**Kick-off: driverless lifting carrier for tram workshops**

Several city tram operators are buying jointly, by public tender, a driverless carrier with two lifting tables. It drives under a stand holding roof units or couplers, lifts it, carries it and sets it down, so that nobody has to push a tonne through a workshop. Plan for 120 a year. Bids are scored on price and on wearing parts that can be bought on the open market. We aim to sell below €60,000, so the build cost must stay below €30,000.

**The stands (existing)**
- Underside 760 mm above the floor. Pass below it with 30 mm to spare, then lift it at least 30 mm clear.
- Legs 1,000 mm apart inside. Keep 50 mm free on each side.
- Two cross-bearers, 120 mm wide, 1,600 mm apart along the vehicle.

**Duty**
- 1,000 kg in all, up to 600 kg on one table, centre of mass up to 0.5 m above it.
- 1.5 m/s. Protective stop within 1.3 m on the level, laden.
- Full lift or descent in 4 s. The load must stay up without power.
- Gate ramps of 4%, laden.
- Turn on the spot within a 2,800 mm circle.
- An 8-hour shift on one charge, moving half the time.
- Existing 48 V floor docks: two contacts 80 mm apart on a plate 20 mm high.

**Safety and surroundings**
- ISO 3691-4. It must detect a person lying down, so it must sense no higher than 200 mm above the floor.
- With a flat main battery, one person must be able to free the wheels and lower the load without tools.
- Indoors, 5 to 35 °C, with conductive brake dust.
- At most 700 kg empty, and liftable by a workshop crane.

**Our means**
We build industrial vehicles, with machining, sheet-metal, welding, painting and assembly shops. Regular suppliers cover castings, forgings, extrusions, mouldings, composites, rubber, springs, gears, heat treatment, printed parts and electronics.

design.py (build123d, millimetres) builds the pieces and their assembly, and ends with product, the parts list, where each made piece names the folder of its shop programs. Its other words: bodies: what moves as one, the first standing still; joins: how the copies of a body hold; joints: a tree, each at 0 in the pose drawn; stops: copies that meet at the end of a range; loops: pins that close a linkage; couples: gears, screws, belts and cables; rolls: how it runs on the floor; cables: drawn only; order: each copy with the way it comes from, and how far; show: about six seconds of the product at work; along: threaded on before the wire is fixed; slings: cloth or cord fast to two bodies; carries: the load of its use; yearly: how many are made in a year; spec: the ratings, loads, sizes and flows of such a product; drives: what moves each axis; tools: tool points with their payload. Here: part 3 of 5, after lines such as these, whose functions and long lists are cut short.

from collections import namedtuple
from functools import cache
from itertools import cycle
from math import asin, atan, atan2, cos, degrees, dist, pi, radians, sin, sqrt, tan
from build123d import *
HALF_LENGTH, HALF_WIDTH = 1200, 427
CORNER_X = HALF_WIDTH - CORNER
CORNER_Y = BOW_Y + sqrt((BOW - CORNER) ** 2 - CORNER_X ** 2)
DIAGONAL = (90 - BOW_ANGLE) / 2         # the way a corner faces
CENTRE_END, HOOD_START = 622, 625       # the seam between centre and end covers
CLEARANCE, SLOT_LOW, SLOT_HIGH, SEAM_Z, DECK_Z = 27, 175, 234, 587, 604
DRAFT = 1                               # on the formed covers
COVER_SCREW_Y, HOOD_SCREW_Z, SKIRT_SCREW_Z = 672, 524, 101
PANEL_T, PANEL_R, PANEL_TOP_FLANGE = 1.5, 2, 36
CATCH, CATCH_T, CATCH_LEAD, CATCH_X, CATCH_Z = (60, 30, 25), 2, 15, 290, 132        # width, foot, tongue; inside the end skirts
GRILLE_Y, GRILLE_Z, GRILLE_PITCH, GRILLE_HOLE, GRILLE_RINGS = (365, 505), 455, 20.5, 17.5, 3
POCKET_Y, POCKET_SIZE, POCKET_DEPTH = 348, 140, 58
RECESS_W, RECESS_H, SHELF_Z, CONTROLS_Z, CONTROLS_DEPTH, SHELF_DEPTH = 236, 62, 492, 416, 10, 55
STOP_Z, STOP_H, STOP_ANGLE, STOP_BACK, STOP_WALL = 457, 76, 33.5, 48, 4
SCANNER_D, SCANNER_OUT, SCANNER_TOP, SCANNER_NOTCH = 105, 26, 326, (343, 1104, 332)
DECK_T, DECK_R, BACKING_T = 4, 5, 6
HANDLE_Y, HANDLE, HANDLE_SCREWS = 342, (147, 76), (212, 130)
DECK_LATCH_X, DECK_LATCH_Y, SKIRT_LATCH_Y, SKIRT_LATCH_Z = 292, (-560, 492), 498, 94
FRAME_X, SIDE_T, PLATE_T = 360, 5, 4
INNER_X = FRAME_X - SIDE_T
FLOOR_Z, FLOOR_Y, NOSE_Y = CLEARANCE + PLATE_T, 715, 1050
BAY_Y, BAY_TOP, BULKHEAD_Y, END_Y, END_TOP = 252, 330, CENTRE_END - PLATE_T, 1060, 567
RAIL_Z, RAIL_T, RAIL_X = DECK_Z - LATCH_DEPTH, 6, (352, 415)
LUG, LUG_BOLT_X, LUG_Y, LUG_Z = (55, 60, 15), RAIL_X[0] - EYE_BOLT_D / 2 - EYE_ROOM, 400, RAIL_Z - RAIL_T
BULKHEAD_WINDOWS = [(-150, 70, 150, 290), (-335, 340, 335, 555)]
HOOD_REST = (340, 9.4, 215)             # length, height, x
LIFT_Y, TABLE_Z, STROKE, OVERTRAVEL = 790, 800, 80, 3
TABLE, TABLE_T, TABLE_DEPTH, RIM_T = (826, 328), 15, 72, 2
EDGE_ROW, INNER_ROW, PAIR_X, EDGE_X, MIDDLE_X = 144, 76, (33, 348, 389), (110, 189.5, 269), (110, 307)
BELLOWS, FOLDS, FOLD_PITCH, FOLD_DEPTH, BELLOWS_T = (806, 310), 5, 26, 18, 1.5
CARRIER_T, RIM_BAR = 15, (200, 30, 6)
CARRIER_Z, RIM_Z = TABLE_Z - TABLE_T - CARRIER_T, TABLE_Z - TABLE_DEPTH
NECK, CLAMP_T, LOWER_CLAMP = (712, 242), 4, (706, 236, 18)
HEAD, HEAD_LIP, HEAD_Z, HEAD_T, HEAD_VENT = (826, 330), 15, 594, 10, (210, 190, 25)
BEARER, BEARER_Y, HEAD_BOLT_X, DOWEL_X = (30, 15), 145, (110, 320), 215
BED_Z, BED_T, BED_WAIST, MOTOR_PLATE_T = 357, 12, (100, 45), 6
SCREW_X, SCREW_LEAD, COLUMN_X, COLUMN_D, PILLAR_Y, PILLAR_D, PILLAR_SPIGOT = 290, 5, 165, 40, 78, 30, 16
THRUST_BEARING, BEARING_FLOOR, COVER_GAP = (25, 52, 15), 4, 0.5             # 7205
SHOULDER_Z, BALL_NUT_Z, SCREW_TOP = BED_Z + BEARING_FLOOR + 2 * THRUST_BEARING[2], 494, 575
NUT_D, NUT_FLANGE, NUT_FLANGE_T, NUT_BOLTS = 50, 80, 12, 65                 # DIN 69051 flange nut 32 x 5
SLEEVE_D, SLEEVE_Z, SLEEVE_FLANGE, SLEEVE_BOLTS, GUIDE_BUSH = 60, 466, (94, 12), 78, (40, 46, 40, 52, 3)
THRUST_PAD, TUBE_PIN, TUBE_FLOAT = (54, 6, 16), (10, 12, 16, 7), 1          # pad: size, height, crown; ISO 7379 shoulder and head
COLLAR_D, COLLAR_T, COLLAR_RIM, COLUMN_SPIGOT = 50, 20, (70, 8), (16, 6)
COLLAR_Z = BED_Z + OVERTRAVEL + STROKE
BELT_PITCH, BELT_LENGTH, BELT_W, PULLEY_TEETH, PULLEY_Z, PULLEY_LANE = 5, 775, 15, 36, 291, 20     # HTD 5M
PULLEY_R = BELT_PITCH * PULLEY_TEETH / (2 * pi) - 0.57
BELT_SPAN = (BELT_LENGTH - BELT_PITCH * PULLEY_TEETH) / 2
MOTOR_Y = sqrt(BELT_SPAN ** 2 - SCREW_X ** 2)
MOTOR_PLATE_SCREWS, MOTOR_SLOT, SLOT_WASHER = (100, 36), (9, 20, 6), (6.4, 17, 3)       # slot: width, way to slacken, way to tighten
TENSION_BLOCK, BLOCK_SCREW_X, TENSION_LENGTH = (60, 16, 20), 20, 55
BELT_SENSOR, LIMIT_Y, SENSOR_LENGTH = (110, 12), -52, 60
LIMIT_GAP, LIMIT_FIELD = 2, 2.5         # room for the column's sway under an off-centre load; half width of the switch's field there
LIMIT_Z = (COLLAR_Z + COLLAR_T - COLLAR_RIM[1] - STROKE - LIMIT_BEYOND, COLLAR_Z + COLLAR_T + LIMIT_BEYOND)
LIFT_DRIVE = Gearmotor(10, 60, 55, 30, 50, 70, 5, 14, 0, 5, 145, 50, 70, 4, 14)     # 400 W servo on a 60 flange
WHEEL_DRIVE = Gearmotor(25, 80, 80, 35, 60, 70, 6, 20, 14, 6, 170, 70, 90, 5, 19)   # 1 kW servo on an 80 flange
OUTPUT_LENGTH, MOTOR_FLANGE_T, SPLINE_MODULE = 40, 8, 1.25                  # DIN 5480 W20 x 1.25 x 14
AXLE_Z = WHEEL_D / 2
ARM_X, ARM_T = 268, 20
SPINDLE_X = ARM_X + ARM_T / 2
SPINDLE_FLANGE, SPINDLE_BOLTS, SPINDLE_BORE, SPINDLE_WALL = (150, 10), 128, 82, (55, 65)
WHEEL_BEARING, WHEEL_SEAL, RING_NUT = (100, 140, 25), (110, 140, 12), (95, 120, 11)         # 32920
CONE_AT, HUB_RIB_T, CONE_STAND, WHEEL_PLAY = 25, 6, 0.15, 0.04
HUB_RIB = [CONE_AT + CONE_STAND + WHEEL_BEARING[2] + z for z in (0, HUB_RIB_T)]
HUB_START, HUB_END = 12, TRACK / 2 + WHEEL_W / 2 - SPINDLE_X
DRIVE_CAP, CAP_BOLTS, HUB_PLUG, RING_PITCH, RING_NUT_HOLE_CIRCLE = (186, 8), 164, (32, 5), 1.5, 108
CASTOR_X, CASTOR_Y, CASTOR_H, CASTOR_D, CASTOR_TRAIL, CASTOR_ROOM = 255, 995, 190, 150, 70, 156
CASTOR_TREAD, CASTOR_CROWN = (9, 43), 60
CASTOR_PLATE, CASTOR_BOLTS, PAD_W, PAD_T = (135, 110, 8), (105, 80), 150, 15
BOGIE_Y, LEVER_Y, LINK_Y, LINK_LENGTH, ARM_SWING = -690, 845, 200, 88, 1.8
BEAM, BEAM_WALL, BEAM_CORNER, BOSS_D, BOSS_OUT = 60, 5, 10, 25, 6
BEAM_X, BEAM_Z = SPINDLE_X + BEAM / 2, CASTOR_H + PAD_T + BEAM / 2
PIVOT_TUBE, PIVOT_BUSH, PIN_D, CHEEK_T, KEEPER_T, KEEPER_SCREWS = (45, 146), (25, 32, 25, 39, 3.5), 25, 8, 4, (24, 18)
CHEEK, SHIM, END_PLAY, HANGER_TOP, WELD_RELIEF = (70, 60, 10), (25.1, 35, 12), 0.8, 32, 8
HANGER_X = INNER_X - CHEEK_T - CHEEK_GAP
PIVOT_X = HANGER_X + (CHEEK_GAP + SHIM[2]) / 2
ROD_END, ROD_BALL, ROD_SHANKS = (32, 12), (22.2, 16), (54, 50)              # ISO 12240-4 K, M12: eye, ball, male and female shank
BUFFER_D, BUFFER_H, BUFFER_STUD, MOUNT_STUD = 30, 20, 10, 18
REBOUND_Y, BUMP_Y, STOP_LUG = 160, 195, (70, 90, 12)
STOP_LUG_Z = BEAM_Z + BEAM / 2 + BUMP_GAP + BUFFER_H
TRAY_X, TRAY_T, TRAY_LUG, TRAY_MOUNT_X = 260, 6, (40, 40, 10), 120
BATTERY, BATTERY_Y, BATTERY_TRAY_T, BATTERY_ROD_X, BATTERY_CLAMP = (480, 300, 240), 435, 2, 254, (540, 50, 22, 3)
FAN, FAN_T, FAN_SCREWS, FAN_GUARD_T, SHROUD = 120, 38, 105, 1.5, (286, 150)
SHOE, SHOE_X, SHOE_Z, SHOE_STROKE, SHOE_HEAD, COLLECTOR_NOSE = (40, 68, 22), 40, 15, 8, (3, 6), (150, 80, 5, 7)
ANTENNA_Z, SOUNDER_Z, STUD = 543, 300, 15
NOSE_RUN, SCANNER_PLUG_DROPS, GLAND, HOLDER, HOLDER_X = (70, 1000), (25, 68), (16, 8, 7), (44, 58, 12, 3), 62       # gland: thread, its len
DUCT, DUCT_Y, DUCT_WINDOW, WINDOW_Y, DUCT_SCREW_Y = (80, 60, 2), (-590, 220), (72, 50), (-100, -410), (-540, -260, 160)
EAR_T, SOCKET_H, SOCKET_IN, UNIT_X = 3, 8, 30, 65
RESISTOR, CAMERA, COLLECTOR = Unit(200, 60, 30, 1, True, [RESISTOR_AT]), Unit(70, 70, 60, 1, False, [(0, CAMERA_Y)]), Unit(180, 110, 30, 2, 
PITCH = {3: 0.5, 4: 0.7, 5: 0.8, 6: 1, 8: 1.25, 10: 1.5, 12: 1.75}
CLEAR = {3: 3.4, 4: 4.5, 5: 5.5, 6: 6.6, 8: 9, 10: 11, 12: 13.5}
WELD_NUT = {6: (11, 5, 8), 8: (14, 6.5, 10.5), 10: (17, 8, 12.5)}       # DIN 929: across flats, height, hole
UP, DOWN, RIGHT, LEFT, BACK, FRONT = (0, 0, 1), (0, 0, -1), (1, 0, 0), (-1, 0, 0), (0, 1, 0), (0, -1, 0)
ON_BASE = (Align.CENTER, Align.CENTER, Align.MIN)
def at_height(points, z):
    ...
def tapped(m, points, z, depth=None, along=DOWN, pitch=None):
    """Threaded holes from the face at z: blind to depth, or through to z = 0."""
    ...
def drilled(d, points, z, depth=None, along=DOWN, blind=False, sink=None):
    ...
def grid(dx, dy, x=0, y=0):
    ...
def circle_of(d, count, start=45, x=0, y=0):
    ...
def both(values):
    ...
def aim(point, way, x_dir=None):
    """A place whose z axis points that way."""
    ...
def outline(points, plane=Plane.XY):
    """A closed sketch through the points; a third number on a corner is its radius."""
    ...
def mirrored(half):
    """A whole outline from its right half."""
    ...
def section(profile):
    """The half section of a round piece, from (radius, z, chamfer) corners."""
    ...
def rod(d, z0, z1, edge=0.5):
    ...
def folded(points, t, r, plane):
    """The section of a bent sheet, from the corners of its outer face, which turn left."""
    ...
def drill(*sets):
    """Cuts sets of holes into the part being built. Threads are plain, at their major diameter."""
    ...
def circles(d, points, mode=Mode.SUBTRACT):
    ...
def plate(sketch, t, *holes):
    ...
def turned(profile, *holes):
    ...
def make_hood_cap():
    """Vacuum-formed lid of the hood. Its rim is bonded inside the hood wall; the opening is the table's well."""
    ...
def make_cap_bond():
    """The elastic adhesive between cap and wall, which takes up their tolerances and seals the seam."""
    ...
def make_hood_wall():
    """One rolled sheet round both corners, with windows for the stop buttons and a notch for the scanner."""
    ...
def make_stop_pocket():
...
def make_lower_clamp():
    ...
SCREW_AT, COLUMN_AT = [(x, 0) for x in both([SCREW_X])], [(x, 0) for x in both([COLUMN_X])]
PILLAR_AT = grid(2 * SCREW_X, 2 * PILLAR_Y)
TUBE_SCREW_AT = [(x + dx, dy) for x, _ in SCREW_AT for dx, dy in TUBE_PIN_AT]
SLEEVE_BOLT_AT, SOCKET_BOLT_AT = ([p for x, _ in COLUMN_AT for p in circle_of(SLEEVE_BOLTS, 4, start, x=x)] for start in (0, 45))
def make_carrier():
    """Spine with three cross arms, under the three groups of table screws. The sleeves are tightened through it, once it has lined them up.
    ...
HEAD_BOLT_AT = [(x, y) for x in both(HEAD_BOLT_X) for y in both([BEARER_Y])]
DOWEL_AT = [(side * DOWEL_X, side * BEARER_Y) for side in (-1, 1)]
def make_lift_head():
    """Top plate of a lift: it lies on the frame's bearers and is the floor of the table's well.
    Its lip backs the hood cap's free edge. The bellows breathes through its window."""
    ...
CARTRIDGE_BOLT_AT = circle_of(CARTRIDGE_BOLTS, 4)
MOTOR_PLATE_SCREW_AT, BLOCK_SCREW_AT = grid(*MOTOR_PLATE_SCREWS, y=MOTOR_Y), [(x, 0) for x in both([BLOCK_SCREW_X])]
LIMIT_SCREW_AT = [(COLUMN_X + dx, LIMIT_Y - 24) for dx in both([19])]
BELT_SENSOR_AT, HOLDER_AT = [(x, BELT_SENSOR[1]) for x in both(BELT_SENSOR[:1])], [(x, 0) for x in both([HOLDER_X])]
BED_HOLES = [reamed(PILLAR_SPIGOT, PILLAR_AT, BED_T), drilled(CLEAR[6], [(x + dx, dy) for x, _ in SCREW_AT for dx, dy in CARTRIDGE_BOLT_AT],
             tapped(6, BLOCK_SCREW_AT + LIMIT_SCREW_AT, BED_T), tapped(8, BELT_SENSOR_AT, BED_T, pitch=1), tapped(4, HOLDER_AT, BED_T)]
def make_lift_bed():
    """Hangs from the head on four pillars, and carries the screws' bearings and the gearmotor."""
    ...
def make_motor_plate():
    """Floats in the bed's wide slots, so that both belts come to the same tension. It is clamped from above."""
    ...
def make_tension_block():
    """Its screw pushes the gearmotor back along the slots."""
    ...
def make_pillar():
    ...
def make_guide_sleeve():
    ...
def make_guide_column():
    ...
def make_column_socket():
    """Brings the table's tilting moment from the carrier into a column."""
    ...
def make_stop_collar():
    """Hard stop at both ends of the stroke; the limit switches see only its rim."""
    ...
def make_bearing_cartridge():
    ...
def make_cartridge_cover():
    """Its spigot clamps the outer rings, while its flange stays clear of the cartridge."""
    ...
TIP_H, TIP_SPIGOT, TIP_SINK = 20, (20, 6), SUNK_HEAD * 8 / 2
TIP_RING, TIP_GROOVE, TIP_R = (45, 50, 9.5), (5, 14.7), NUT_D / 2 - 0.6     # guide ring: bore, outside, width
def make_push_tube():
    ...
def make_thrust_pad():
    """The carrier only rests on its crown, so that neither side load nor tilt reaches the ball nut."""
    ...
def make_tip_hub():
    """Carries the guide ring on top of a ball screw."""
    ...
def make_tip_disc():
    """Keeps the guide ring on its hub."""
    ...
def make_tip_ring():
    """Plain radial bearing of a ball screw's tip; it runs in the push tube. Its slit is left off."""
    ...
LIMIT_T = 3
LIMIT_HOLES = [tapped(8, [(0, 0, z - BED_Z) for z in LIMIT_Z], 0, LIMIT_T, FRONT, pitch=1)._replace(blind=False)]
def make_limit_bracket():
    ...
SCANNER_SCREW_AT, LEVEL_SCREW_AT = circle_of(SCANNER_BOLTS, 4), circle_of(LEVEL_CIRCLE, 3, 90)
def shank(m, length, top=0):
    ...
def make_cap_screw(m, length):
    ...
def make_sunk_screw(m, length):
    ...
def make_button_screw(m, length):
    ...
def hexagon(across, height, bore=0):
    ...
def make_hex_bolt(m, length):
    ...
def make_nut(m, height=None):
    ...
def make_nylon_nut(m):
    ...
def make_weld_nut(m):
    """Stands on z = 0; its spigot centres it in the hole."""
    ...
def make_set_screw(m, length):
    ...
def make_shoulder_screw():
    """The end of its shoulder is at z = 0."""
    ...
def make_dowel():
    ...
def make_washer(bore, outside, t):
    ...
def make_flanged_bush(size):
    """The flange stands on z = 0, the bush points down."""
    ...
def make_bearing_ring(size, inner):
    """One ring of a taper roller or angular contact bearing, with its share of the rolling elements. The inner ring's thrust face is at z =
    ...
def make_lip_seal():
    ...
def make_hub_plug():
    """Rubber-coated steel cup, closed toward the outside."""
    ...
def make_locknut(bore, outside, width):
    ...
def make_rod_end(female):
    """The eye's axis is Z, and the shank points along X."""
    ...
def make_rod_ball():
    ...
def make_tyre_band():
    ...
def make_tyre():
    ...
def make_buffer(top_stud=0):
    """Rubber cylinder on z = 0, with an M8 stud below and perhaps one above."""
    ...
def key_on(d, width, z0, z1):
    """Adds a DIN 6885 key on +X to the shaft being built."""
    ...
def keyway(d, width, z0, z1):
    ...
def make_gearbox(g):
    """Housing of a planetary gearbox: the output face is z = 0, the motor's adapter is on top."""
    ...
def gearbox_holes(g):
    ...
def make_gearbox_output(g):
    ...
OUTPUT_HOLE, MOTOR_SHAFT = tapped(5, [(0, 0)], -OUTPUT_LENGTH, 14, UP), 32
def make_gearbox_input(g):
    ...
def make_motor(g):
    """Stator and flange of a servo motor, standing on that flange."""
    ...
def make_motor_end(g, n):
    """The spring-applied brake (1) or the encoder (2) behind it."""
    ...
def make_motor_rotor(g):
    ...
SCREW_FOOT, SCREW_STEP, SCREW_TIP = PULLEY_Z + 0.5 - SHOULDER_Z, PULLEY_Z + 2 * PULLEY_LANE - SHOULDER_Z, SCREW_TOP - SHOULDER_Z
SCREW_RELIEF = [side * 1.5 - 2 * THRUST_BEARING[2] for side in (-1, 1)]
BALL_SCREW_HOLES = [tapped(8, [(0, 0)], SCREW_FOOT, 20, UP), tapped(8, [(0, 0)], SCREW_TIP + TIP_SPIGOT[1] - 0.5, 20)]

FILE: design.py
def make_ball_screw():
    """Rolled 32 x 5 screw with machined ends; the origin is its bearing shoulder. The thread's undercut reaches under the lower bearing."""
    tip, journal = TIP_SPIGOT[0] / 2 - 0.02, THRUST_BEARING[0] / 2
    undercut = [(journal, SCREW_RELIEF[0]), *[(journal - 1.15, z) for z in SCREW_RELIEF], (journal, SCREW_RELIEF[1])]
    with BuildPart() as piece:
        revolve(section([(0, SCREW_FOOT), (9.99, SCREW_FOOT, 0.8), (9.99, SCREW_STEP), (journal, SCREW_STEP, 1), *undercut, (journal, 0), (16, 0),
                         (16, SCREW_TIP, 1), (tip, SCREW_TIP), (tip, SCREW_TIP + TIP_SPIGOT[1] - 0.5, 0.5), (0, SCREW_TIP + TIP_SPIGOT[1] - 0.5)]),
                Axis.Z)
        key_on(19.4, 6, SCREW_FOOT + 4, SCREW_STEP - 4)
        drill(*BALL_SCREW_HOLES)
    return piece.part


def make_ball_nut():
    """Flange nut with its safety nut above the groove."""
    r = NUT_D / 2 - 0.03
    return turned([(16.04, 0), (NUT_FLANGE / 2, 0), (NUT_FLANGE / 2, NUT_FLANGE_T), (r, NUT_FLANGE_T), (r, 52), (r - 3, 52), (r - 3, 55), (r - 1, 55),
                   (r - 1, 75, 1), (16.04, 75)], drilled(CLEAR[8], circle_of(NUT_BOLTS, 4) + circle_of(NUT_BOLTS, 2, 90), NUT_FLANGE_T))


def toothed_lane(z):
    """Adds one belt lane and its two flanges to the pulley being built."""
    with BuildSketch(Plane.XY.offset(z)) as teeth:
        Circle(PULLEY_R)
        with PolarLocations(PULLEY_R - 0.6, PULLEY_TEETH):
            Circle(1.55, mode=Mode.SUBTRACT)
    extrude(teeth.sketch, PULLEY_LANE)
    add([Solid.make_cylinder(PULLEY_R + 3, 1.5, Plane.XY.offset(low)) for low in (z, z + PULLEY_LANE - 1.5)])


def make_screw_pulley():
    with BuildPart() as piece:
        Cylinder(19, 2 * PULLEY_LANE, align=ON_BASE)
        toothed_lane(0)
        Hole(10)
        keyway(20, 6, 0, 2 * PULLEY_LANE)
    return piece.part


MOTOR_FACE_Z = BED_Z - BED_T
TWIN_WEB = MOTOR_FACE_Z - OUTPUT_LENGTH - PULLEY_Z


def make_twin_pulley():
    with BuildPart() as piece:
        for z in (0, PULLEY_LANE):
            toothed_lane(z)
        Hole(CLEAR[5] / 2)
        with Locations((0, 0, TWIN_WEB)):
            Cylinder(LIFT_DRIVE.shaft / 2, 2 * PULLEY_LANE, align=ON_BASE, mode=Mode.SUBTRACT)
        keyway(LIFT_DRIVE.shaft, LIFT_DRIVE.key, TWIN_WEB, 2 * PULLEY_LANE)
    return piece.part


def make_belt():
    with BuildSketch() as sketch:       # its teeth are left off
        SlotCenterToCenter(BELT_SPAN, 2 * PULLEY_R + 3.6)
        SlotCenterToCenter(BELT_SPAN, 2 * PULLEY_R + 0.04, mode=Mode.SUBTRACT)
    return plate(sketch.sketch, BELT_W)


def make_bellows():
    """Pleated cover with a flange at each end, standing on z = 0."""
    height = RIM_Z - HEAD_Z
    folds = [(height - k * FOLD_PITCH / 2, (k % 2) * FOLD_DEPTH) for k in range(2 * FOLDS)] + [(0, FOLD_DEPTH)]

    def pleated(wall):
        """Where the long sides fold in, the short sides fold out."""
        frames = [Wire.make_rect(BELLOWS[0] - 2 * (inset + wall), BELLOWS[1] - 2 * (FOLD_DEPTH - inset + wall), Plane.XY.offset(z))
                  for z, inset in reversed(folds)]
        return Solid.make_loft(frames, ruled=True)

    with BuildPart() as room:
        add(pleated(BELLOWS_T))
        split(bisect_by=Plane.XY.offset(BELLOWS_T))
        split(bisect_by=Plane.XY.offset(height - BELLOWS_T), keep=Keep.BOTTOM)
    with BuildPart() as piece:
        add(pleated(0))
        add(room.part, mode=Mode.SUBTRACT)
        with BuildSketch():
            Rectangle(LOWER_CLAMP[0] - 2 * LOWER_CLAMP[2], LOWER_CLAMP[1] - 2 * LOWER_CLAMP[2])
            circles(CLEAR[4], FOOT_SCREW_AT, Mode.ADD)
        extrude(amount=BELLOWS_T, mode=Mode.SUBTRACT)
        with BuildSketch(Plane.XY.offset(height)):
            Rectangle(*NECK)
            circles(CLEAR[4], NECK_SCREW_AT, Mode.ADD)
        extrude(amount=-BELLOWS_T, mode=Mode.SUBTRACT)
    return piece.part


def make_castor_plate():
    """Top plate and swivel race of a castor; its top is at z = 0."""
    with BuildPart() as piece:
        with BuildSketch():
            RectangleRounded(*CASTOR_PLATE[:2], 10)
            circles(CLEAR[12], grid(*CASTOR_BOLTS))
        extrude(amount=-CASTOR_PLATE[2])
        revolve(section([(0, -CASTOR_PLATE[2]), (30, -CASTOR_PLATE[2]), (30, -14), (38, -14), (38, -22), (0, -22)]), Axis.Z)
    return piece.part


CASTOR_DROP = CASTOR_D / 2 - CASTOR_H


def make_castor_fork():
    with BuildPart() as piece:
        revolve(section([(0, -22.05), (38.05, -22.05), (38.05, -13.95), (30.05, -13.95), (30.05, -10), (48, -10, 2), (48, -32, 2), (0, -32)]), Axis.Z)
        with BuildSketch(Plane.YZ):
            Polygon((-35, -31), (CASTOR_TRAIL - 22, CASTOR_DROP - 10), (CASTOR_TRAIL + 24, CASTOR_DROP), (42, -31), align=None)
            circles(50, [(CASTOR_TRAIL, CASTOR_DROP)], Mode.ADD)
            circles(20.1, [(CASTOR_TRAIL, CASTOR_DROP)])
        extrude(amount=8.9, both=True)
    return piece.part


def make_castor_wheels():
    """Two crowned wheels, which turn freely against each other; they are drawn as one piece with their axle"""
    inner, outer = CASTOR_TREAD
    edge = CASTOR_D / 2 - CASTOR_CROWN + sqrt(CASTOR_CROWN ** 2 - (outer - inner) ** 2 / 4)
    with BuildPart() as piece:
        with BuildSketch(Plane.XZ):
            with BuildLine():
                Polyline((edge, outer), (60, outer), (56, outer - 7), (24, outer - 7), (20, outer), (0, outer), (0, 0), (10, 0), (10, inner), (edge, inner))
                ThreePointArc((edge, inner), (CASTOR_D / 2, (inner + outer) / 2), (edge, outer))
            make_face()
        revolve(axis=Axis.Z)
        mirror(about=Plane.XY)
    return piece.part


SCANNER_HOLES = [tapped(5, SCANNER_SCREW_AT, 0, 12)]
SCANNER_SOCKETS = [(-SCANNER_D / 2 - 14, 0, -drop) for drop in SCANNER_PLUG_DROPS]      # supply and safe signals, Ethernet
SCANNER_OPTICS_Z, SCANNER_H, SCAN_WINDOW = -94, 147, 29
SCAN_Z = 196            # the beam leaves through the middle of the cover's slanted window; a lying person asks for 200 or less

def make_scanner():
    """Safety laser scanner, upside down: display and lamps on the housing, optics at the bottom."""
    r = SCANNER_D / 2
    with BuildPart() as piece:
        revolve(section([(0, 0), (r - 4, 0), (r, -6), (r, -44), (r - 1.5, -47), (r - 1.5, -50), (r, -53), (r, -88), (r - 3, -91),
                         (r - 3, SCANNER_OPTICS_Z), (0, SCANNER_OPTICS_Z)]), Axis.Z)
        revolve(outline([(0, SCANNER_OPTICS_Z), (r - 4, SCANNER_OPTICS_Z), (r - 5, SCAN_WINDOW - SCANNER_H), (r - 9, -SCANNER_H, 6), (0, -SCANNER_H)],
                        Plane.XZ), Axis.Z)
        for angle, z, width, height in SCANNER_WINDOWS:
            with Locations(Rot(0, 0, angle) * Pos(r - 4, 0, z)):
                Box(10, width, height, align=(Align.MIN, Align.CENTER, Align.CENTER), mode=Mode.SUBTRACT)
        with Locations(*[aim(p, RIGHT) for p in SCANNER_SOCKETS]):
            Cylinder(9, 18, align=ON_BASE)
        drill(*SCANNER_HOLES)
    return piece.part


SCANNER_WINDOWS = [(37, -27, 29, 26), (37, -71, 28, 22), (77, -71, 28, 22), (-3, -71, 22, 22)]


def make_scanner_display():
    _, _, width, height = SCANNER_WINDOWS[1]
    with BuildPart() as piece:
        Box(1.5, width - 1, height - 1, align=(Align.MIN, Align.CENTER, Align.CENTER))
    return piece.part


def make_scanner_lamps():
    with BuildPart() as piece:
        Box(0.6, 14, 11, align=(Align.MIN, Align.CENTER, Align.CENTER))
        with BuildSketch(Plane.YZ), GridLocations(11, 7, 2, 2):
            Rectangle(5, 4)
        extrude(amount=2.5)
    return piece.part


BARREL, BLOCK_LENGTH = 14, 36


def control(head):
    """Operator for a 22.3 mm hole; the panel's face is z = 0."""
    return turned([(0, -BARREL), (11, -BARREL, 0.8), (11, 0)] + head)


def make_stop_button():
    return control([(15, 0), (15, 8), (12, 8), (12, 13), (20, 15), (20, 22, 1.5), (15, 24), (14, 23), (12, 25), (0, 26.5)])


def make_selector():
    return control([(18.5, 0), (18.5, 5, 1.5), (14, 5), (14, 3), (11, 3), (11, 8, 1), (0, 8)])


def make_push_button():
    return control([(12.5, 0), (12.5, 5, 1), (9.5, 5), (9.5, 4), (8.5, 4), (8.5, 7, 1), (0, 7)])


def make_key_switch():
    with BuildPart() as piece:
        add(control([(14.5, 0), (14.5, 10, 1), (10, 10), (10, 14, 1), (0, 14)]))
        with Locations((0, 0, 14)):
            Box(2.5, 9, 16, mode=Mode.SUBTRACT)
    return piece.part


def make_isolator_knob():
    with BuildPart() as piece:
        add(control([(32, 0), (32, 4), (24, 4), (24, 10), (0, 10)]))
        with BuildSketch(Plane.XY.offset(10)):
            SlotOverall(46, 12)
        extrude(amount=14)
    return piece.part


def make_contact_block(d=28, length=BLOCK_LENGTH):
    """Ring nut and contacts behind the panel, whose back is z = 0."""
    return turned([(11, 0), (d / 2, 0), (d / 2, -length, 1), (0, -length), (0, -BARREL), (11, -BARREL)])


HANDLE_HOLES = [tapped(6, grid(*HANDLE_SCREWS), 0, BACKING_T)._replace(blind=False)]


def make_handle():
    """Recessed grip with a round bar; its flange lies under the deck at z = 0."""
    with BuildPart() as piece:
        with BuildSketch():
            RectangleRounded(HANDLE_SCREWS[0] + 20, HANDLE_SCREWS[1] + 20, 8)
        extrude(amount=-BACKING_T)
        with BuildSketch():
            RectangleRounded(HANDLE[0] + 6, HANDLE[1] + 6, 8)
        extrude(amount=-40)
        with BuildSketch():
            RectangleRounded(*HANDLE, 5)
        extrude(amount=-37, mode=Mode.SUBTRACT)
        half = [(9, HANDLE[0] / 2 + 1), (9, 56), (14, 54), (14, 46), (13, 45)]
        with Locations(aim((0, 0, -12), RIGHT)):
            add(turned([(0, -half[0][1])] + [(r, -z) for r, z in half] + half[::-1] + [(0, half[0][1])]))
        drill(*HANDLE_HOLES)
    return piece.part


def socket_pitch(unit):
    return min(20, (unit.width - 10) / unit.sockets)


def sockets(unit):
    return [(SOCKET_IN - unit.length / 2, (k - (unit.sockets - 1) / 2) * socket_pitch(unit), unit.height + SOCKET_H) for k in range(unit.sockets)]


def make_unit(unit, below=None):
    """A boxed electrical unit with two fixing ears and keyed sockets on top; below is what reaches through the floor."""
    with BuildPart() as piece:
        with BuildSketch():
            RectangleRounded(unit.length + 30, 30, 4)
            circles(CLEAR[4], ears(unit))
        extrude(amount=EAR_T)
        with BuildSketch():
            RectangleRounded(unit.length, unit.width, 4)
        extrude(amount=unit.height)
        if unit.fins:
            with Locations((SOCKET_IN + 15, 0, unit.height)), GridLocations(0, 8, 1, unit.width // 8 - 1):
                Box(unit.length, 4, 20, mode=Mode.SUBTRACT)
        with Locations(*sockets(unit)):
            Box(14, socket_pitch(unit) - 1.5, SOCKET_H, align=(Align.CENTER, Align.CENTER, Align.MAX))
        if below:
            with BuildSketch():
                RectangleRounded(*below)
            extrude(amount=-PLATE_T)
    return piece.part


SHOE_AT = [(x, 0) for x in both([SHOE_X])]


def make_charge_collector():
    """Insulating housing with a guide for each shoe; springs and braids lie inside it."""
    (width, length, height), (rim, head), low = SHOE, SHOE_HEAD, SHOE_Z - FLOOR_Z
    with BuildPart() as piece:
        add(make_unit(COLLECTOR))
        with BuildSketch():
            RectangleRounded(*COLLECTOR_NOSE[:3])
        extrude(amount=-COLLECTOR_NOSE[3])
        for z, room, depth in ((low, 0, height), (low + height, rim, head + SHOE_STROKE)):
            with Locations(*at_height(SHOE_AT, z)):
                Box(width + 2 * room + 0.4, length + 2 * room + 0.4, depth, align=ON_BASE, mode=Mode.SUBTRACT)
    return piece.part


def make_charge_shoe():
    """Copper-graphite contact with a 30 degree lead-in at each end; its face is z = 0. Its wider head keeps it in the housing."""
    (width, length, height), (rim, head) = SHOE, SHOE_HEAD
    lead = SHOE_STROKE / tan(radians(30))
    with BuildPart() as piece:
        extrude(outline(mirrored([(length / 2 - lead, 0), (length / 2, SHOE_STROKE), (length / 2, height)]), Plane.YZ), width / 2, both=True)
        with Locations((0, 0, height)):
            Box(width + 2 * rim, length + 2 * rim, head, align=ON_BASE)
    return piece.part


def make_duct(size, span, screw_at, window_y=()):
    """Wiring duct with slotted walls, cut to length; the cables are tied to its fingers."""
    (width, height, wall), length = size, span[1] - span[0]
    with BuildPart() as piece:
        extrude(folded([(-width / 2, height), (-width / 2, 0), (width / 2, 0), (width / 2, height)], wall, 0.5, Plane.XZ.offset(-span[1])), length)
        with Locations((0, sum(span) / 2, 12)), GridLocations(0, 25, 1, length // 25 - 1):
            Box(width, 8, height, align=ON_BASE, mode=Mode.SUBTRACT)
        with BuildSketch():
            circles(CLEAR[4], screw_at, Mode.ADD)
            for y in window_y:
                with Locations((0, y)):
                    RectangleRounded(*DUCT_WINDOW, 5)
        extrude(amount=wall, mode=Mode.SUBTRACT)
    return piece.part


def edge_profile(length, height):
    """Grips the edge of a plate, which lies along X at z = 0."""
    x = PLATE_T / 2
    with BuildPart() as piece:
        extrude(outline(mirrored([(x, 0), (x, -8), (x + 2, -8), (x + 2, height, min(height, 3))]), Plane.YZ), length / 2, both=True)
    return piece.part


def make_edge_guard():
    left, _, right, _ = BULKHEAD_WINDOWS[1]
    return edge_profile(right - left - 70, 2)


def make_hood_rest():
    return edge_profile(*HOOD_REST[:2])


def make_cable_holder():
    """Ring for a bundle of cables; the origin is the screw in its foot."""
    width, height, depth, wall = HOLDER
    with BuildPart() as piece:
        with BuildSketch(Plane.XZ.offset(9)), Locations((0, height / 2)):
            RectangleRounded(width, height, 2 * wall)
            RectangleRounded(width - 2 * wall, height - 2 * wall, wall, mode=Mode.SUBTRACT)
        extrude(amount=depth)
        Box(depth + 4, 20, wall, align=ON_BASE)
        Hole(CLEAR[4] / 2)
    return piece.part


def make_gland():
    d, length, bore = GLAND
    with BuildPart() as piece:
        add(hexagon(19, 3.5, bore))
        revolve(section([(bore / 2, -length), (d / 2, -length), (d / 2, 3.5), (7.6, 3.5), (7.6, 5.5), (10.6, 5.5), (10.6, 25, 3), (bore / 2, 25)]),
                Axis.Z)
    return piece.part


BATTERY_HANDLE = (150, 45)
BATTERY_SOCKETS = [(x, POCKET_Y - BATTERY_Y, BATTERY[2] + 15) for x in (-200, 80, 120, 160, 200)]      # plus, minus, charge plus and minus, management bus


def make_battery():
    with BuildPart() as piece:
        Box(*BATTERY, align=ON_BASE)
        fillet(piece.edges().filter_by(Axis.Z), 8)
        with Locations(*BATTERY_SOCKETS):
            Cylinder(12, 15, align=(Align.CENTER, Align.CENTER, Align.MAX))
        for x in both([BATTERY_HANDLE[0]]):
            with BuildSketch(Plane.XZ.offset(-BATTERY_HANDLE[1])), Locations((x, BATTERY[2])):
                RectangleRounded(130, 80, 15)
                RectangleRounded(110, 60, 5, mode=Mode.SUBTRACT)
            extrude(amount=6, both=True)
    return piece.part


def make_fan():
    with BuildPart() as piece:
        with BuildSketch():
            RectangleRounded(FAN, FAN, 6)
            Circle(FAN / 2 - 3, mode=Mode.SUBTRACT)
            circles(CLEAR[4], grid(FAN_SCREWS, FAN_SCREWS))
            Circle(24)
        extrude(amount=FAN_T)
        with BuildSketch():
            Rectangle(FAN - 2, 5)
            Rectangle(5, FAN - 2)
        extrude(amount=4)
        with Locations((0, 0, FAN_T / 2 + 2)), PolarLocations(37, 7):
            Box(32, 26, 1.5, rotation=(50, 0, 0))
    return piece.part


def make_fan_guard():
    with BuildSketch() as sketch:
        for r in range(FAN // 2 - 2, 10, -8):
            Circle(r)
            Circle(r - FAN_GUARD_T, mode=Mode.SUBTRACT)
        for angle in both([45]):
            Rectangle(FAN_SCREWS * sqrt(2), 2 * FAN_GUARD_T, rotation=angle)
        circles(CLEAR[4] + 2 * FAN_GUARD_T + 1, grid(FAN_SCREWS, FAN_SCREWS), Mode.ADD)
        circles(CLEAR[4], grid(FAN_SCREWS, FAN_SCREWS))
    return plate(sketch.sketch, FAN_GUARD_T)


def make_stud_unit(d, height):
    """Antenna or sounder on an M8 stud."""
    return turned(shank(8, STUD) + [(d / 2, 0), (d / 2, height, 4), (0, height)])


# ================================================================ the pieces and their places
PIECES, MAKERS, PLACES = {}, {}, {}
S355, S235, DC01, ALU, BENDING_ALU = "structural steel S355", "mild steel S235", "steel DC01", "aluminium 6061-T6", "aluminium 5052-H32"
COVER, FRAME, ZINC, ANODISED, BLACK, DARK = "#cdcdcd paint", "#c8c8c8 paint", "zinc steel", "#d2d2d2 aluminium", "black plastic", "#303234 plastic"


def made(name, make, material, finish, places, **facts):
    PIECES[name] = {"folder": name.lower().replace(" ", "_"), "material": material, "finish": finish, **facts}
    MAKERS[name], PLACES[name] = make, places


def bought(name, make, what, places, finish=None, grams=None, **facts):
    PIECES[name] = {"bought": what, **({"finish": finish} if finish else {}), **({"grams": grams} if grams else {}), **facts}
    MAKERS[name], PLACES[name] = make, places


def screws(name, standard, m, length, places, finish=None):
    """All screws but those of the covers are set with thread-locking adhesive."""
    make = {"ISO4026": make_set_screw, "ISO4762": make_cap_screw, "ISO10642": make_sunk_screw, "ISO7380": make_button_screw,
            "ISO4017": make_hex_bolt}[standard]
    bought(name, lambda: make(m, length), f"{standard} M{m}x{length}", places, finish)


def thread(male, d, pitch, z0, z1):
    return {"male": male, "d": d, "pitch": pitch, "from": [0, 0, z0], "to": [0, 0, z1]}


def nylon_nuts(name, m, places):
    bought(name, lambda: make_nylon_nut(m), f"ISO7040 M{m}", places)


def weld_nuts(name, m, places):
    bought(name, lambda: make_weld_nut(m), f"hexagon weld nut DIN 929 M{m}", places, FRAME, material=S235,
           threads=[thread(False, m, PITCH[m], -0.8, WELD_NUT[m][1])])


def threads_of(*sets):
    return [{"male": False, "d": h.tap, "pitch": h.pitch, "from": list(p), "to": [v + h.depth * a for v, a in zip(p, h.along)]} for h in sets if h.tap
            for p in h.points]


def within(frames, *places):
    return [frame * place for frame in frames for place in places]


def up_at(points, z):
    return [Pos(x, y, z) for x, y in points]


def down_at(points, z):
    return [aim((x, y, z), DOWN) for x, y in points]


HERE, FLIP, SIDES, ENDS, HANDS = Location(), Rot(180, 0, 0), (-1, 1), ("near", "far"), ("left", "right")
TURNS = [Rot(0, 0, 180), HERE]          # near end and far end, or left side and right side
LIFTS = within(TURNS, Pos(0, LIFT_Y, 0))
AXLES = [aim((side * SPINDLE_X, 0, AXLE_Z), (side, 0, 0), UP) for side in SIDES]
lengthwise = lambda x, y=0, z=0: aim((x, y, z), RIGHT)
crosswise = lambda y, z=0: aim((0, y, z), FRONT)
inboard = lambda x, *points: [aim((side * x, y, z), (-side, 0, 0)) for side in SIDES for y, z in points]
upright = lambda x, t, *points: [lengthwise(side * x - t / 2, y, z) for side in SIDES for y, z in points]
PIVOT_AT = [(BOGIE_Y, BEAM_Z), (LEVER_Y, BEAM_Z)]

# frame
made("Floor", make_floor, S355, FRAME, [Pos(0, 0, CLEARANCE)], threads=threads_of(*FLOOR_HOLES))
made("Nose floor", make_nose_floor, S355, FRAME, within(TURNS, Pos(0, 0, CLEARANCE)))
made("Bumper band", make_bumper_band, S355, FRAME, within(TURNS, Pos(0, 0, CLEARANCE)))
made("Slot ceiling", make_slot_ceiling, DC01, FRAME, within(TURNS, Pos(0, 0, SLOT_HIGH)))
made("Side plate", make_side_plate, S355, FRAME, within(TURNS, lengthwise(INNER_X)))
made("Bulkhead", make_bulkhead, S355, FRAME, within(TURNS, crosswise(CENTRE_END)))
made("Bay wall", make_bay_wall, S355, FRAME, within(TURNS, crosswise(BAY_Y + SIDE_T)))
made("End plate", make_end_plate, S355, FRAME, within(TURNS, crosswise(END_Y + PLATE_T)))
made("Top rail", make_top_rail, S355, FRAME, [Pos(0, 0, RAIL_Z) * Rot(0, 180, 0), Pos(0, 0, RAIL_Z - RAIL_T)], threads=threads_of(*RAIL_HOLES))
made("Bearer", make_bearer, S355, FRAME, within(LIFTS, *within(TURNS, Pos(0, BEARER_Y, HEAD_Z - HEAD_T - BEARER[1]))))
made("Hanger", make_hanger, S355, FRAME, upright(HANGER_X - CHEEK_T / 2, CHEEK_T, PIVOT_AT[0]))
made("Lever hanger", make_lever_hanger, S355, FRAME, upright(HANGER_X - CHEEK_T / 2, CHEEK_T, PIVOT_AT[1]))
made("Pivot cheek", make_pivot_cheek, S355, FRAME, upright(INNER_X - CHEEK_T / 2, CHEEK_T, *PIVOT_AT))
made("Frame lug", make_frame_lug, S355, FRAME, within(TURNS, *up_at([(INNER_X, y) for y in both([LUG_Y])], LUG_Z - LUG[2])))
made("Stop lug", make_stop_lug, S355, FRAME, [Pos(side * INNER_X, BUMP_Y, STOP_LUG_Z) * turn for side, turn in zip(SIDES, TURNS)])
made("Tray lug", make_tray_lug, S355, FRAME,
     [Pos(x, y, BAY_TOP - TRAY_LUG[2]) * Rot(0, 0, turn) for y, turn in ((-BULKHEAD_Y, -90), (BAY_Y, 90)) for x in both([TRAY_MOUNT_X])])
made("Hood post", make_hood_post, S235, FRAME, within(TURNS, *[lengthwise(FRAME_X, y, HOOD_SCREW_Z) for y in both([COVER_SCREW_Y])]))
made("Skirt post", make_skirt_post, S235, FRAME, within(TURNS, *[lengthwise(FRAME_X, y, SKIRT_SCREW_Z) for y in both([COVER_SCREW_Y])]))
made("Latch post", make_latch_post, S235, FRAME, within(TURNS, *[lengthwise(FRAME_X, y, SKIRT_LATCH_Z) for y in both([SKIRT_LATCH_Y])]),
     threads=threads_of(LATCH_POST[1]))
weld_nuts("Floor nut", 8, up_at(REBOUND_AT + BATTERY_ROD_AT, FLOOR_Z))
weld_nuts("Rail nut", 10, down_at(DECK_LATCHES, RAIL_Z - RAIL_T))
weld_nuts("Bracket nut", 6, within(TURNS, *[aim((x, END_Y, z), FRONT) for x, z in BRACKET_SCREW_AT]))
bought("Dowel", make_dowel, "ISO2338 10x24", within(LIFTS, *up_at(DOWEL_AT, HEAD_Z - HEAD_T - BEARER[1])))

# pivots: on each side the bogie's, then the castor beam's
PIVOTS, PIN_HEADS = inboard(PIVOT_X, *PIVOT_AT), inboard(HANGER_X - CHEEK_T, *PIVOT_AT)
made("Pivot tube", make_pivot_tube, S235, FRAME, PIVOTS)
made("Pivot pin", make_pivot_pin, "hardened shaft steel", "steel", PIN_HEADS)
made("Keeper", make_keeper, S235, ZINC, PIN_HEADS)
bought("Pivot bush", lambda: make_flanged_bush(PIVOT_BUSH), "flanged bronze bush ISO 2795, 25x32x25",
       within(PIVOTS, *within([HERE, FLIP], Pos(0, 0, PIVOT_TUBE[1] / 2))), "bronze", 75, material="sintered bronze")
bought("Pivot shim", lambda: make_washer(*SHIM), "support and shim rings DIN 988 25x35, a stack 10 to 14 thick, picked to take up the weldment's tolerance",
       inboard(HANGER_X + SHIM[2], *PIVOT_AT), "steel", 44)
screws("Keeper screw", "ISO4762", 6, 12, within(PIN_HEADS, *up_at(KEEPER_SCREW_AT, KEEPER_T)))

# beams, castors and links
CASTOR_AT, BEAM_AT = grid(2 * CASTOR_X, 2 * CASTOR_Y), [(x, 0) for x in both([BEAM_X])]
CASTORS, CASTOR = up_at(CASTOR_AT, CASTOR_H), "twin-wheel swivel castor 150 mm, 70 mm trail, crowned polyurethane 70 Shore D, 750 kg"
ARM_SCREW_AT, LINK_AT = [(y, BEAM_Z) for y in ARM_SCREW_Y], [(LINK_Y, BEAM_Z - LINK_LENGTH), (LINK_Y, BEAM_Z)]
made("Bogie beam", make_bogie_beam, S355, FRAME, up_at(BEAM_AT, BEAM_Z))
made("Castor beam", make_castor_beam, S355, FRAME, up_at(BEAM_AT, BEAM_Z))
made("Arm boss", make_arm_boss, S355, FRAME, inboard(SPINDLE_X, *ARM_SCREW_AT))
made("Link boss", make_link_boss, S355, FRAME, inboard(SPINDLE_X, LINK_AT[1]))
made("Castor pad", make_castor_pad, S355, FRAME, [castor * TURNS[x > 0] for castor, (x, _) in zip(CASTORS, CASTOR_AT)])
bought("Castor plate", make_castor_plate, CASTOR, CASTORS, ZINC, 1200)
bought("Castor fork", make_castor_fork, CASTOR, CASTORS, ZINC, 1700)
bought("Castor wheels", make_castor_wheels, CASTOR, within(CASTORS, lengthwise(0, CASTOR_TRAIL, CASTOR_DROP)), "#4a4a4a plastic", 2700)
screws("Castor screw", "ISO4762", 12, 20, within(CASTORS, *down_at(grid(*CASTOR_BOLTS), -CASTOR_PLATE[2])))
LINK_X = ARM_X - ARM_T / 2 - ROD_BALL[1] / 2
for female, end in enumerate(("Lower", "Upper")):
    eyes, reach = [aim((x, *LINK_AT[female]), RIGHT, DOWN if female else UP) for x in both([LINK_X])], ROD_SHANKS[female]
    what = f"maintenance-free rod end ISO 12240-4 K, M12 {'female' if female else 'male'}"
    bought(f"{end} rod end", lambda female=female: make_rod_end(female), what, eyes, ZINC, (70, 100)[female],
           threads=[{"male": not female, "d": 12, "pitch": PITCH[12], "from": [reach, 0, 0], "to": [reach - (33, 22)[female], 0, 0]}])
    bought(f"{end} ball", make_rod_ball, what, eyes, "steel", 25)
bought("Link nut", lambda: make_nut(12, 6), "ISO4035 M12", down_at([(x, LINK_Y) for x in both([LINK_X])], BEAM_Z - ROD_SHANKS[1]))
screws("Link screw", "ISO4762", 12, 35, inboard(LINK_X - ROD_BALL[1] / 2, *LINK_AT))


def gearmotor(use, g, frames, motor, gearbox, grams):
    """A servo motor screwed to a planetary gearbox; grams of gearbox, output, input, stator, rotor, brake and encoder."""
    on_top = within(frames, Pos(0, 0, g.length + g.adapter))
    bought(f"{use} gearbox", lambda: make_gearbox(g), gearbox, frames, DARK, grams[0], threads=threads_of(*gearbox_holes(g)))
    bought(f"{use} gearbox output", lambda: make_gearbox_output(g), gearbox, frames, "steel", grams[1], threads=threads_of(OUTPUT_HOLE))
    bought(f"{use} gearbox input", lambda: make_gearbox_input(g), gearbox, frames, "steel", grams[2])
    bought(f"{use} motor", lambda: make_motor(g), motor, on_top, "black paint", grams[3])
    bought(f"{use} motor brake", lambda: make_motor_end(g, 1), motor, on_top, "#55575a paint", grams[5])
    bought(f"{use} motor encoder", lambda: make_motor_end(g, 2), motor, on_top, "#8a1c1c plastic", grams[6])
    bought(f"{use} motor rotor", lambda: make_motor_rotor(g), motor, on_top, "steel", grams[4])
    screws(f"{use} motor screw", "ISO4762", g.motor_bolt, 16, within(on_top, *up_at(circle_of(g.motor_bolts, 4), MOTOR_FLANGE_T)))
    return on_top


def bearing(name, size, what, places, grams, outer_places=None):
    bought(f"{name} inner", lambda: make_bearing_ring(size, True), what, places, "steel", grams // 2)
    bought(f"{name} outer", lambda: make_bearing_ring(size, False), what, outer_places or places, "steel", grams // 2)


# drive units
RUBBER, TYRE = dict(finish="black rubber", material="rubber NR"), "press-on tyre 250x80-200, polyurethane on a steel band"
made("Swing arm", make_swing_arm, S355, FRAME, upright(ARM_X, ARM_T, (0, AXLE_Z)))
made("Spindle", make_spindle, "steel C45", "blackened steel", AXLES,
     threads=[thread(True, RING_NUT[0], RING_PITCH, SPINDLE_RELIEF[2], SPINDLE_END), *threads_of(*SPINDLE_HOLES)])
made("Ring nut", make_ring_nut, "steel C45", "blackened steel", within(AXLES, Pos(0, 0, JOURNAL_END)),
     threads=[thread(False, RING_NUT[0], RING_PITCH, 0, RING_NUT[2]), *threads_of(*RING_NUT_HOLES)])
made("Wheel hub", make_wheel_hub, ALU, "aluminium", AXLES)
made("Drive cap", make_drive_cap, "steel C45", "blackened steel", AXLES)
made("Bearing spacer", make_bearing_spacer, "steel C45", "steel", within(AXLES, Pos(0, 0, CONE_AT + WHEEL_BEARING[2])))
WHEEL_MOTORS = gearmotor("Wheel", WHEEL_DRIVE, within(AXLES, Pos(0, 0, SPINDLE_WALL[0]) * FLIP),
                         "servo motor 48 V 1 kW 3.2 Nm 3000 rpm with 24 V brake and safety encoder",
                         "planetary gearbox 80 mm 25:1, 110 Nm, with splined shaft", (1800, 500, 400, 2150, 900, 700, 150))
bearing("Wheel bearing", WHEEL_BEARING, "taper roller bearing 32920, 100x140x25",
        within(AXLES, Pos(0, 0, CONE_AT), Pos(0, 0, JOURNAL_END) * FLIP), 1140,
        within(AXLES, Pos(0, 0, HUB_RIB[0] - WHEEL_BEARING[2]), Pos(0, 0, HUB_RIB[1] + WHEEL_BEARING[2]) * FLIP))
bought("Wheel seal", make_lip_seal, "rotary shaft lip seal 110x140x12 NBR", within(AXLES, Pos(0, 0, HUB_START)), "black rubber", 90,
       material="rubber NBR")
bought("Hub plug", make_hub_plug, "sealing end cap 32x5 NBR", within(AXLES, Pos(0, 0, PLUG_Z)), "black rubber", 8, material="rubber NBR")
bought("Tyre", make_tyre, TYRE, within(AXLES, Pos(0, 0, TYRE_START)), "#6b5a4e rubber", 1500)
bought("Tyre band", make_tyre_band, TYRE, PLACES["Tyre"], "steel", 1600)
bought("Buffer", make_buffer, "rubber buffer 30x20 with M8x10 stud",
       [place for side in SIDES for place in (Pos(side * ARM_X, REBOUND_Y, REBOUND_Z), Pos(side * BEAM_X, BUMP_Y, STOP_LUG_Z) * FLIP)], grams=28,
       threads=[thread(True, 8, 1.25, 0, -BUFFER_STUD)], **RUBBER)
screws("Spindle screw", "ISO4762", 8, 30, within(AXLES, *down_at(SPINDLE_BOLT_AT, -ARM_T)))
screws("Wheel gearbox screw", "ISO4762", 6, 20, within(AXLES, *up_at(circle_of(WHEEL_DRIVE.bolts, 4), SPINDLE_WALL[1])))
screws("Lock screw", "ISO4026", 5, 10, within(AXLES, *up_at(LOCK_SCREW_AT, JOURNAL_END + 10)))
screws("Drive cap screw", "ISO10642", 8, 25, within(AXLES, *up_at(CAP_BOLT_AT, HUB_END)))
screws("Arm screw", "ISO4762", 12, 40, inboard(ARM_X - ARM_T / 2, *ARM_SCREW_AT))
bought("Arm dowel", make_dowel, "ISO2338 10x24", inboard(SPINDLE_X + BEAM_WALL + 2, *[(y, BEAM_Z) for y in ARM_DOWEL_Y]))

# lifts
SCREWS, COLUMNS, BED_LOW = within(LIFTS, *up_at(SCREW_AT, 0)), within(LIFTS, *up_at(COLUMN_AT, 0)), BED_Z - BED_T
LIFT_GEARBOXES = within(LIFTS, Pos(0, MOTOR_Y, MOTOR_FACE_Z) * Rot(0, 0, -90))
PILLAR_ENDS = within(LIFTS, *down_at(PILLAR_AT, BED_LOW), *up_at(PILLAR_AT, HEAD_Z))
BALL_SCREW, LANES = "ball screw 32x5 with machined ends, flange nut and safety nut", (PULLEY_Z + PULLEY_LANE, PULLEY_Z)
made("Lift bed", make_lift_bed, S355, ZINC, within(LIFTS, Pos(0, 0, BED_LOW)), threads=threads_of(*BED_HOLES))
made("Lift head", make_lift_head, S355, FRAME, within(LIFTS, Pos(0, 0, HEAD_Z - HEAD_T)))
made("Pillar", make_pillar, "steel C45", "blackened steel", within(LIFTS, *up_at(PILLAR_AT, BED_Z)))
made("Motor plate", make_motor_plate, S355, ZINC, within(LIFTS, Pos(0, MOTOR_Y, BED_LOW - MOTOR_PLATE_T)))
made("Tension block", make_tension_block, S235, ZINC, within(LIFTS, Pos(0, 0, BED_Z)))
made("Bearing cartridge", make_bearing_cartridge, "steel C45", "blackened steel", within(SCREWS, Pos(0, 0, BED_Z)))
made("Cartridge cover", make_cartridge_cover, "steel C45", "blackened steel", within(SCREWS, Pos(0, 0, SHOULDER_Z)))
made("Push tube", make_push_tube, ALU, ANODISED, within(SCREWS, Pos(0, 0, BALL_NUT_Z + NUT_FLANGE_T)))
made("Thrust pad", make_thrust_pad, "steel C45", "blackened steel", within(SCREWS, Pos(0, 0, CARRIER_Z - THRUST_PAD[1])))
made("Tip hub", make_tip_hub, ALU, "aluminium", within(SCREWS, Pos(0, 0, SCREW_TOP)))
made("Tip disc", make_tip_disc, ALU, "aluminium", within(SCREWS, Pos(0, 0, SCREW_TOP + TIP_GROOVE[1])))
bought("Tip ring", make_tip_ring, "split piston guide ring 50x45x9.5, filled PTFE", within(SCREWS, Pos(0, 0, SCREW_TOP + TIP_GROOVE[0])), BLACK, 7)
made("Guide sleeve", make_guide_sleeve, "steel C45", "blackened steel", within(COLUMNS, Pos(0, 0, HEAD_Z)))

made("Guide column", make_guide_column, "hardened shaft steel", "steel", within(COLUMNS, Pos(0, 0, COLLAR_Z + COLLAR_T)))
made("Column socket", make_column_socket, "steel C45", "blackened steel", within(COLUMNS, Pos(0, 0, CARRIER_Z)))
made("Stop collar", make_stop_collar, "steel C45", "blackened steel", within(COLUMNS, Pos(0, 0, COLLAR_Z)))
made("Limit bracket", make_limit_bracket, DC01, ZINC, within(LIFTS, Pos(COLUMN_X, LIMIT_Y, BED_Z)), threads=threads_of(*LIMIT_HOLES))
LIFT_MOTORS = gearmotor("Lift", LIFT_DRIVE, LIFT_GEARBOXES, "servo motor 48 V 400 W 1.27 Nm 3000 rpm with 24 V brake and multi-turn absolute encoder",
                        "planetary gearbox 60 mm 10:1, 15 Nm", (750, 200, 150, 880, 350, 370, 100))
bearing("Screw bearing", THRUST_BEARING, "sealed angular contact bearing 7205, 25x52x15, ground for pairing",
        within(SCREWS, *within([Pos(0, 0, SHOULDER_Z - THRUST_BEARING[2])], HERE, FLIP)), 130)
bought("Ball screw", make_ball_screw, BALL_SCREW, within(SCREWS, Pos(0, 0, SHOULDER_Z)), "steel", 1500,
       threads=[thread(True, 25, 1.5, SCREW_RELIEF[0], SCREW_STEP), *threads_of(*BALL_SCREW_HOLES)])
bought("Ball nut", make_ball_nut, BALL_SCREW, within(SCREWS, Pos(0, 0, BALL_NUT_Z)), "steel", 900)
bought("Locknut", lambda: make_locknut(25, 38, 9), "shaft nut with integral lock KMK 5, M25x1.5",
       within(SCREWS, Pos(0, 0, SHOULDER_Z - 2 * THRUST_BEARING[2]) * FLIP), "blackened steel", 30, threads=[thread(False, 25, 1.5, 0, 9)])
bought("Guide bush", lambda: make_flanged_bush(GUIDE_BUSH), "flanged bronze bush ISO 2795, 40x46x40",
       within(COLUMNS, Pos(0, 0, HEAD_Z + SLEEVE_FLANGE[1]), Pos(0, 0, SLEEVE_Z) * FLIP), "bronze", 150, material="sintered bronze")
bought("Screw pulley", make_screw_pulley, "timing pulley HTD 5M 36 teeth, two flanges, bore 20 with keyway",
       within(LIFTS, Pos(-SCREW_X, 0, PULLEY_Z + 2 * PULLEY_LANE) * FLIP, Pos(SCREW_X, 0, PULLEY_Z)), "aluminium", 170)
bought("Twin pulley", make_twin_pulley, "twin timing pulley HTD 5M 36 teeth, bore 14 with keyway",
       within(LIFT_GEARBOXES, Pos(0, 0, PULLEY_Z - MOTOR_FACE_Z)), "aluminium", 260)
bought("Belt", make_belt, "toothed belt HTD 775-5M-15",
       within(LIFTS, *[Pos(side * SCREW_X / 2, MOTOR_Y / 2, z + (PULLEY_LANE - BELT_W) / 2) * Rot(0, 0, -side * degrees(atan2(MOTOR_Y, SCREW_X)))
                       for side, z in zip(SIDES, LANES)]), "black rubber", 45, material="rubber CR")
bought("Pulley washer", lambda: make_washer(8.4, 24, 2), "large washer ISO 7093 M8", within(SCREWS, Pos(0, 0, PULLEY_Z) * FLIP), ZINC, 6)
bought("Pillar washer", lambda: make_washer(13, 24, 2.5), "ISO7089 M12", PILLAR_ENDS)
nylon_nuts("Pillar nut", 12, within(PILLAR_ENDS, Pos(0, 0, 2.5)))
bought("Motor plate washer", lambda: make_washer(*SLOT_WASHER), "thick washer DIN 7349 M6",
       within(LIFTS, *up_at(MOTOR_PLATE_SCREW_AT, BED_Z)), ZINC, 5)
LIMIT_SWITCHES = within(LIFTS, *[aim((COLUMN_X, -COLLAR_RIM[0] / 2 - LIMIT_GAP, z), FRONT) for z in LIMIT_Z])
BELT_SWITCHES = within(LIFTS, *[Pos(x, y, z + PULLEY_LANE) for (x, y), z in zip(BELT_SENSOR_AT, LANES)])
SENSOR = dict(finish="nickel", grams=20, threads=[thread(True, 8, 1, 0, SENSOR_LENGTH)])
bought("Limit switch", lambda: turned(rod(8, 0, SENSOR_LENGTH)), "inductive proximity switch M8x1 24 V, 4 mm range", LIMIT_SWITCHES, **SENSOR)
bought("Belt switch", lambda: turned(rod(8, 0, SENSOR_LENGTH)), "optical proximity switch M8x1 24 V", BELT_SWITCHES, **SENSOR)
bought("Switch nut", lambda: make_nut(8, 4), "ISO4035 M8x1",
       within(LIFTS, *[aim((COLUMN_X, LIMIT_Y, z), BACK) for z in LIMIT_Z], *up_at(BELT_SENSOR_AT, BED_Z)))
bought("Cable holder", make_cable_holder, "snap-open cable holder 40x55", within(LIFTS, *up_at(HOLDER_AT, BED_Z)), BLACK, 9)
screws("Holder screw", "ISO7380", 4, 8, within(PLACES["Cable holder"], Pos(0, 0, HOLDER[3])))
screws("Cartridge screw", "ISO4762", 6, 55, within(SCREWS, *down_at(CARTRIDGE_BOLT_AT, BED_LOW)))
screws("Nut screw", "ISO4762", 8, 25, within(SCREWS, *down_at(circle_of(NUT_BOLTS, 4), BALL_NUT_Z)))
screws("Tip screw", "ISO10642", 8, 30, within(SCREWS, Pos(0, 0, SCREW_TOP + TIP_H)))
screws("Pulley screw", "ISO4762", 8, 20, within(SCREWS, Pos(0, 0, PULLEY_Z - 2) * FLIP))
screws("Twin pulley screw", "ISO4762", 5, 25, within(LIFTS, Pos(0, MOTOR_Y, PULLEY_Z) * FLIP))
screws("Lift gearbox screw", "ISO4762", 5, 16, within(LIFT_GEARBOXES, *down_at(circle_of(LIFT_DRIVE.bolts, 4), -MOTOR_PLATE_T)))
screws("Motor plate screw", "ISO4017", 6, 25, within(PLACES["Motor plate washer"], Pos(0, 0, SLOT_WASHER[2])))
screws("Block screw", "ISO4762", 6, 30, within(LIFTS, *up_at(BLOCK_SCREW_AT, BED_Z + TENSION_BLOCK[2])))
on_tension_axis = lambda y: within(LIFTS, crosswise(y, BED_Z + TENSION_BLOCK[2] / 2))
screws("Tension screw", "ISO4017", 6, TENSION_LENGTH, on_tension_axis(MOTOR_Y - LIFT_DRIVE.size / 2 - TENSION_LENGTH))
bought("Tension nut", lambda: make_nut(6), "ISO4032 M6", on_tension_axis(-TENSION_BLOCK[1] / 2))
screws("Limit screw", "ISO4762", 6, 12, within(LIFTS, *up_at(LIMIT_SCREW_AT, BED_Z + LIMIT_T)))
screws("Sleeve screw", "ISO4762", 8, 20, within(LIFTS, *up_at(SLEEVE_BOLT_AT, HEAD_Z + SLEEVE_FLANGE[1])))
screws("Collar screw", "ISO10642", 12, 35, within(COLUMNS, Pos(0, 0, COLLAR_Z) * FLIP))
screws("Head screw", "ISO10642", 12, 25, within(LIFTS, *up_at(HEAD_BOLT_AT, HEAD_Z)))

# tables
PLATE_Z = TABLE_Z - TABLE_T
made("Table plate", make_table_plate, ALU, ANODISED, within(LIFTS, Pos(0, 0, PLATE_Z)))
made("Table rim", make_table_rim, DC01, COVER, within(LIFTS, Pos(0, 0, RIM_Z)))
made("Rim bar", make_rim_bar, S235, COVER, within(LIFTS, *within(TURNS, *up_at([(x, RIM_BAR_Y) for x in both(EDGE_X[1:2])], PLATE_Z - RIM_BAR[2]))))
made("Carrier", make_carrier, S355, ZINC, within(LIFTS, Pos(0, 0, CARRIER_Z)))
made("Upper clamp", make_upper_clamp, "stainless steel 304", "stainless steel", within(LIFTS, *within(TURNS, Pos(0, 0, RIM_Z - BELLOWS_T - CLAMP_T))))
made("Lower clamp", make_lower_clamp, "stainless steel 304", "stainless steel", within(LIFTS, Pos(0, 0, HEAD_Z + BELLOWS_T)))
bought("Bellows", make_bellows, "rectangular lift-table bellows 806x310, five folds, coated polyester fabric", within(LIFTS, Pos(0, 0, HEAD_Z)),
       "#c2c2c2 fabric", 600, material="fabric")
screws("Large table screw", "ISO10642", 10, 30, within(LIFTS, *up_at(LARGE_SCREW_AT, TABLE_Z)), "blackened steel")
screws("Small table screw", "ISO10642", 6, 25, within(LIFTS, *up_at(INNER_SCREW_AT + RIM_SCREW_AT, TABLE_Z)), "blackened steel")
screws("Column screw", "ISO10642", 12, 35, within(COLUMNS, Pos(0, 0, PLATE_Z)))
screws("Socket screw", "ISO10642", 10, 25, within(LIFTS, *up_at(SOCKET_BOLT_AT, PLATE_Z)))
# The tube screws stand loose in the carrier: they only keep the push tubes from turning, and the table from being lifted off
bought("Tube screw", make_shoulder_screw, "shoulder screw ISO 7379 10x12, M8", within(LIFTS, *up_at(TUBE_SCREW_AT, CARRIER_Z - THRUST_PAD[1])),
       "blackened steel", 21, threads=[thread(True, 8, 1.25, 0, -13)])
screws("Neck screw", "ISO7380", 4, 8, within(LIFTS, *up_at(NECK_SCREW_AT, RIM_Z + RIM_T)))
screws("Foot screw", "ISO7380", 4, 12, within(LIFTS, *up_at(FOOT_SCREW_AT, HEAD_Z + BELLOWS_T + CLAMP_T)))

# covers
INSIDE_PANEL = HALF_WIDTH - PANEL_T
CORNERS = within(TURNS, Pos(-CORNER_X, CORNER_Y, STOP_Z) * Rot(0, 0, 180 - DIAGONAL), Pos(CORNER_X, CORNER_Y, STOP_Z) * Rot(0, 0, DIAGONAL))
CONSOLE, POCKET = aim((-INSIDE_PANEL, 0, CONTROLS_Z), LEFT, FRONT), aim((POCKET_DEPTH - INSIDE_PANEL, POCKET_Y, GRILLE_Z), LEFT, FRONT)
LATCHES = within(TURNS, *[aim((HALF_WIDTH, y, SKIRT_LATCH_Z), RIGHT, UP) for y in both([SKIRT_LATCH_Y])]) + up_at(DECK_LATCHES, DECK_Z)
made("Hood wall", make_hood_wall, BENDING_ALU, COVER, TURNS)
made("Hood cap", make_hood_cap, "ABS", COVER, TURNS)
bought("Cap bond", make_cap_bond, "elastic polyurethane adhesive and sealant, from a cartridge", TURNS, "black rubber", 200, material="rubber")
made("Stop pocket", make_stop_pocket, "PA12", COVER, CORNERS)
made("End skirt", make_end_skirt, "ABS", COVER, TURNS)
made("Skirt catch", make_skirt_catch, BENDING_ALU, "aluminium",
     within(TURNS, *[on_bow(x, CATCH_INSET, CATCH_Z) * Rot(DRAFT, 0, 0) for x in both([CATCH_X])]))
made("Control side panel", make_control_side_panel, DC01, COVER, TURNS[:1])
made("Plain side panel", make_plain_side_panel, DC01, COVER, TURNS[1:])
made("Side pocket", make_side_pocket, DC01, COVER, [POCKET])
made("Control housing", make_control_housing, "PA12", COVER, [CONSOLE])
made("Control panel", make_control_panel, BENDING_ALU, "#55575a paint", [CONSOLE * Pos(0, 0, -CONTROLS_DEPTH - CONTROL_PANEL_T)])
bought("Filter mat", make_filter_mat, "washable filter foam, 10 mm sheet, cut to 300x170",
       within(TURNS, aim((INSIDE_PANEL, sum(GRILLE_Y) / 2, GRILLE_Z), LEFT)), "black foam", 15, material="foam")
made("Centre skirt", make_centre_skirt, DC01, COVER, TURNS)
made("Wheel guard", make_wheel_guard, DC01, COVER, within(TURNS, Pos(0, 0, SLOT_LOW)))
made("Deck", make_deck, BENDING_ALU, COVER, [Pos(0, 0, DECK_Z)])
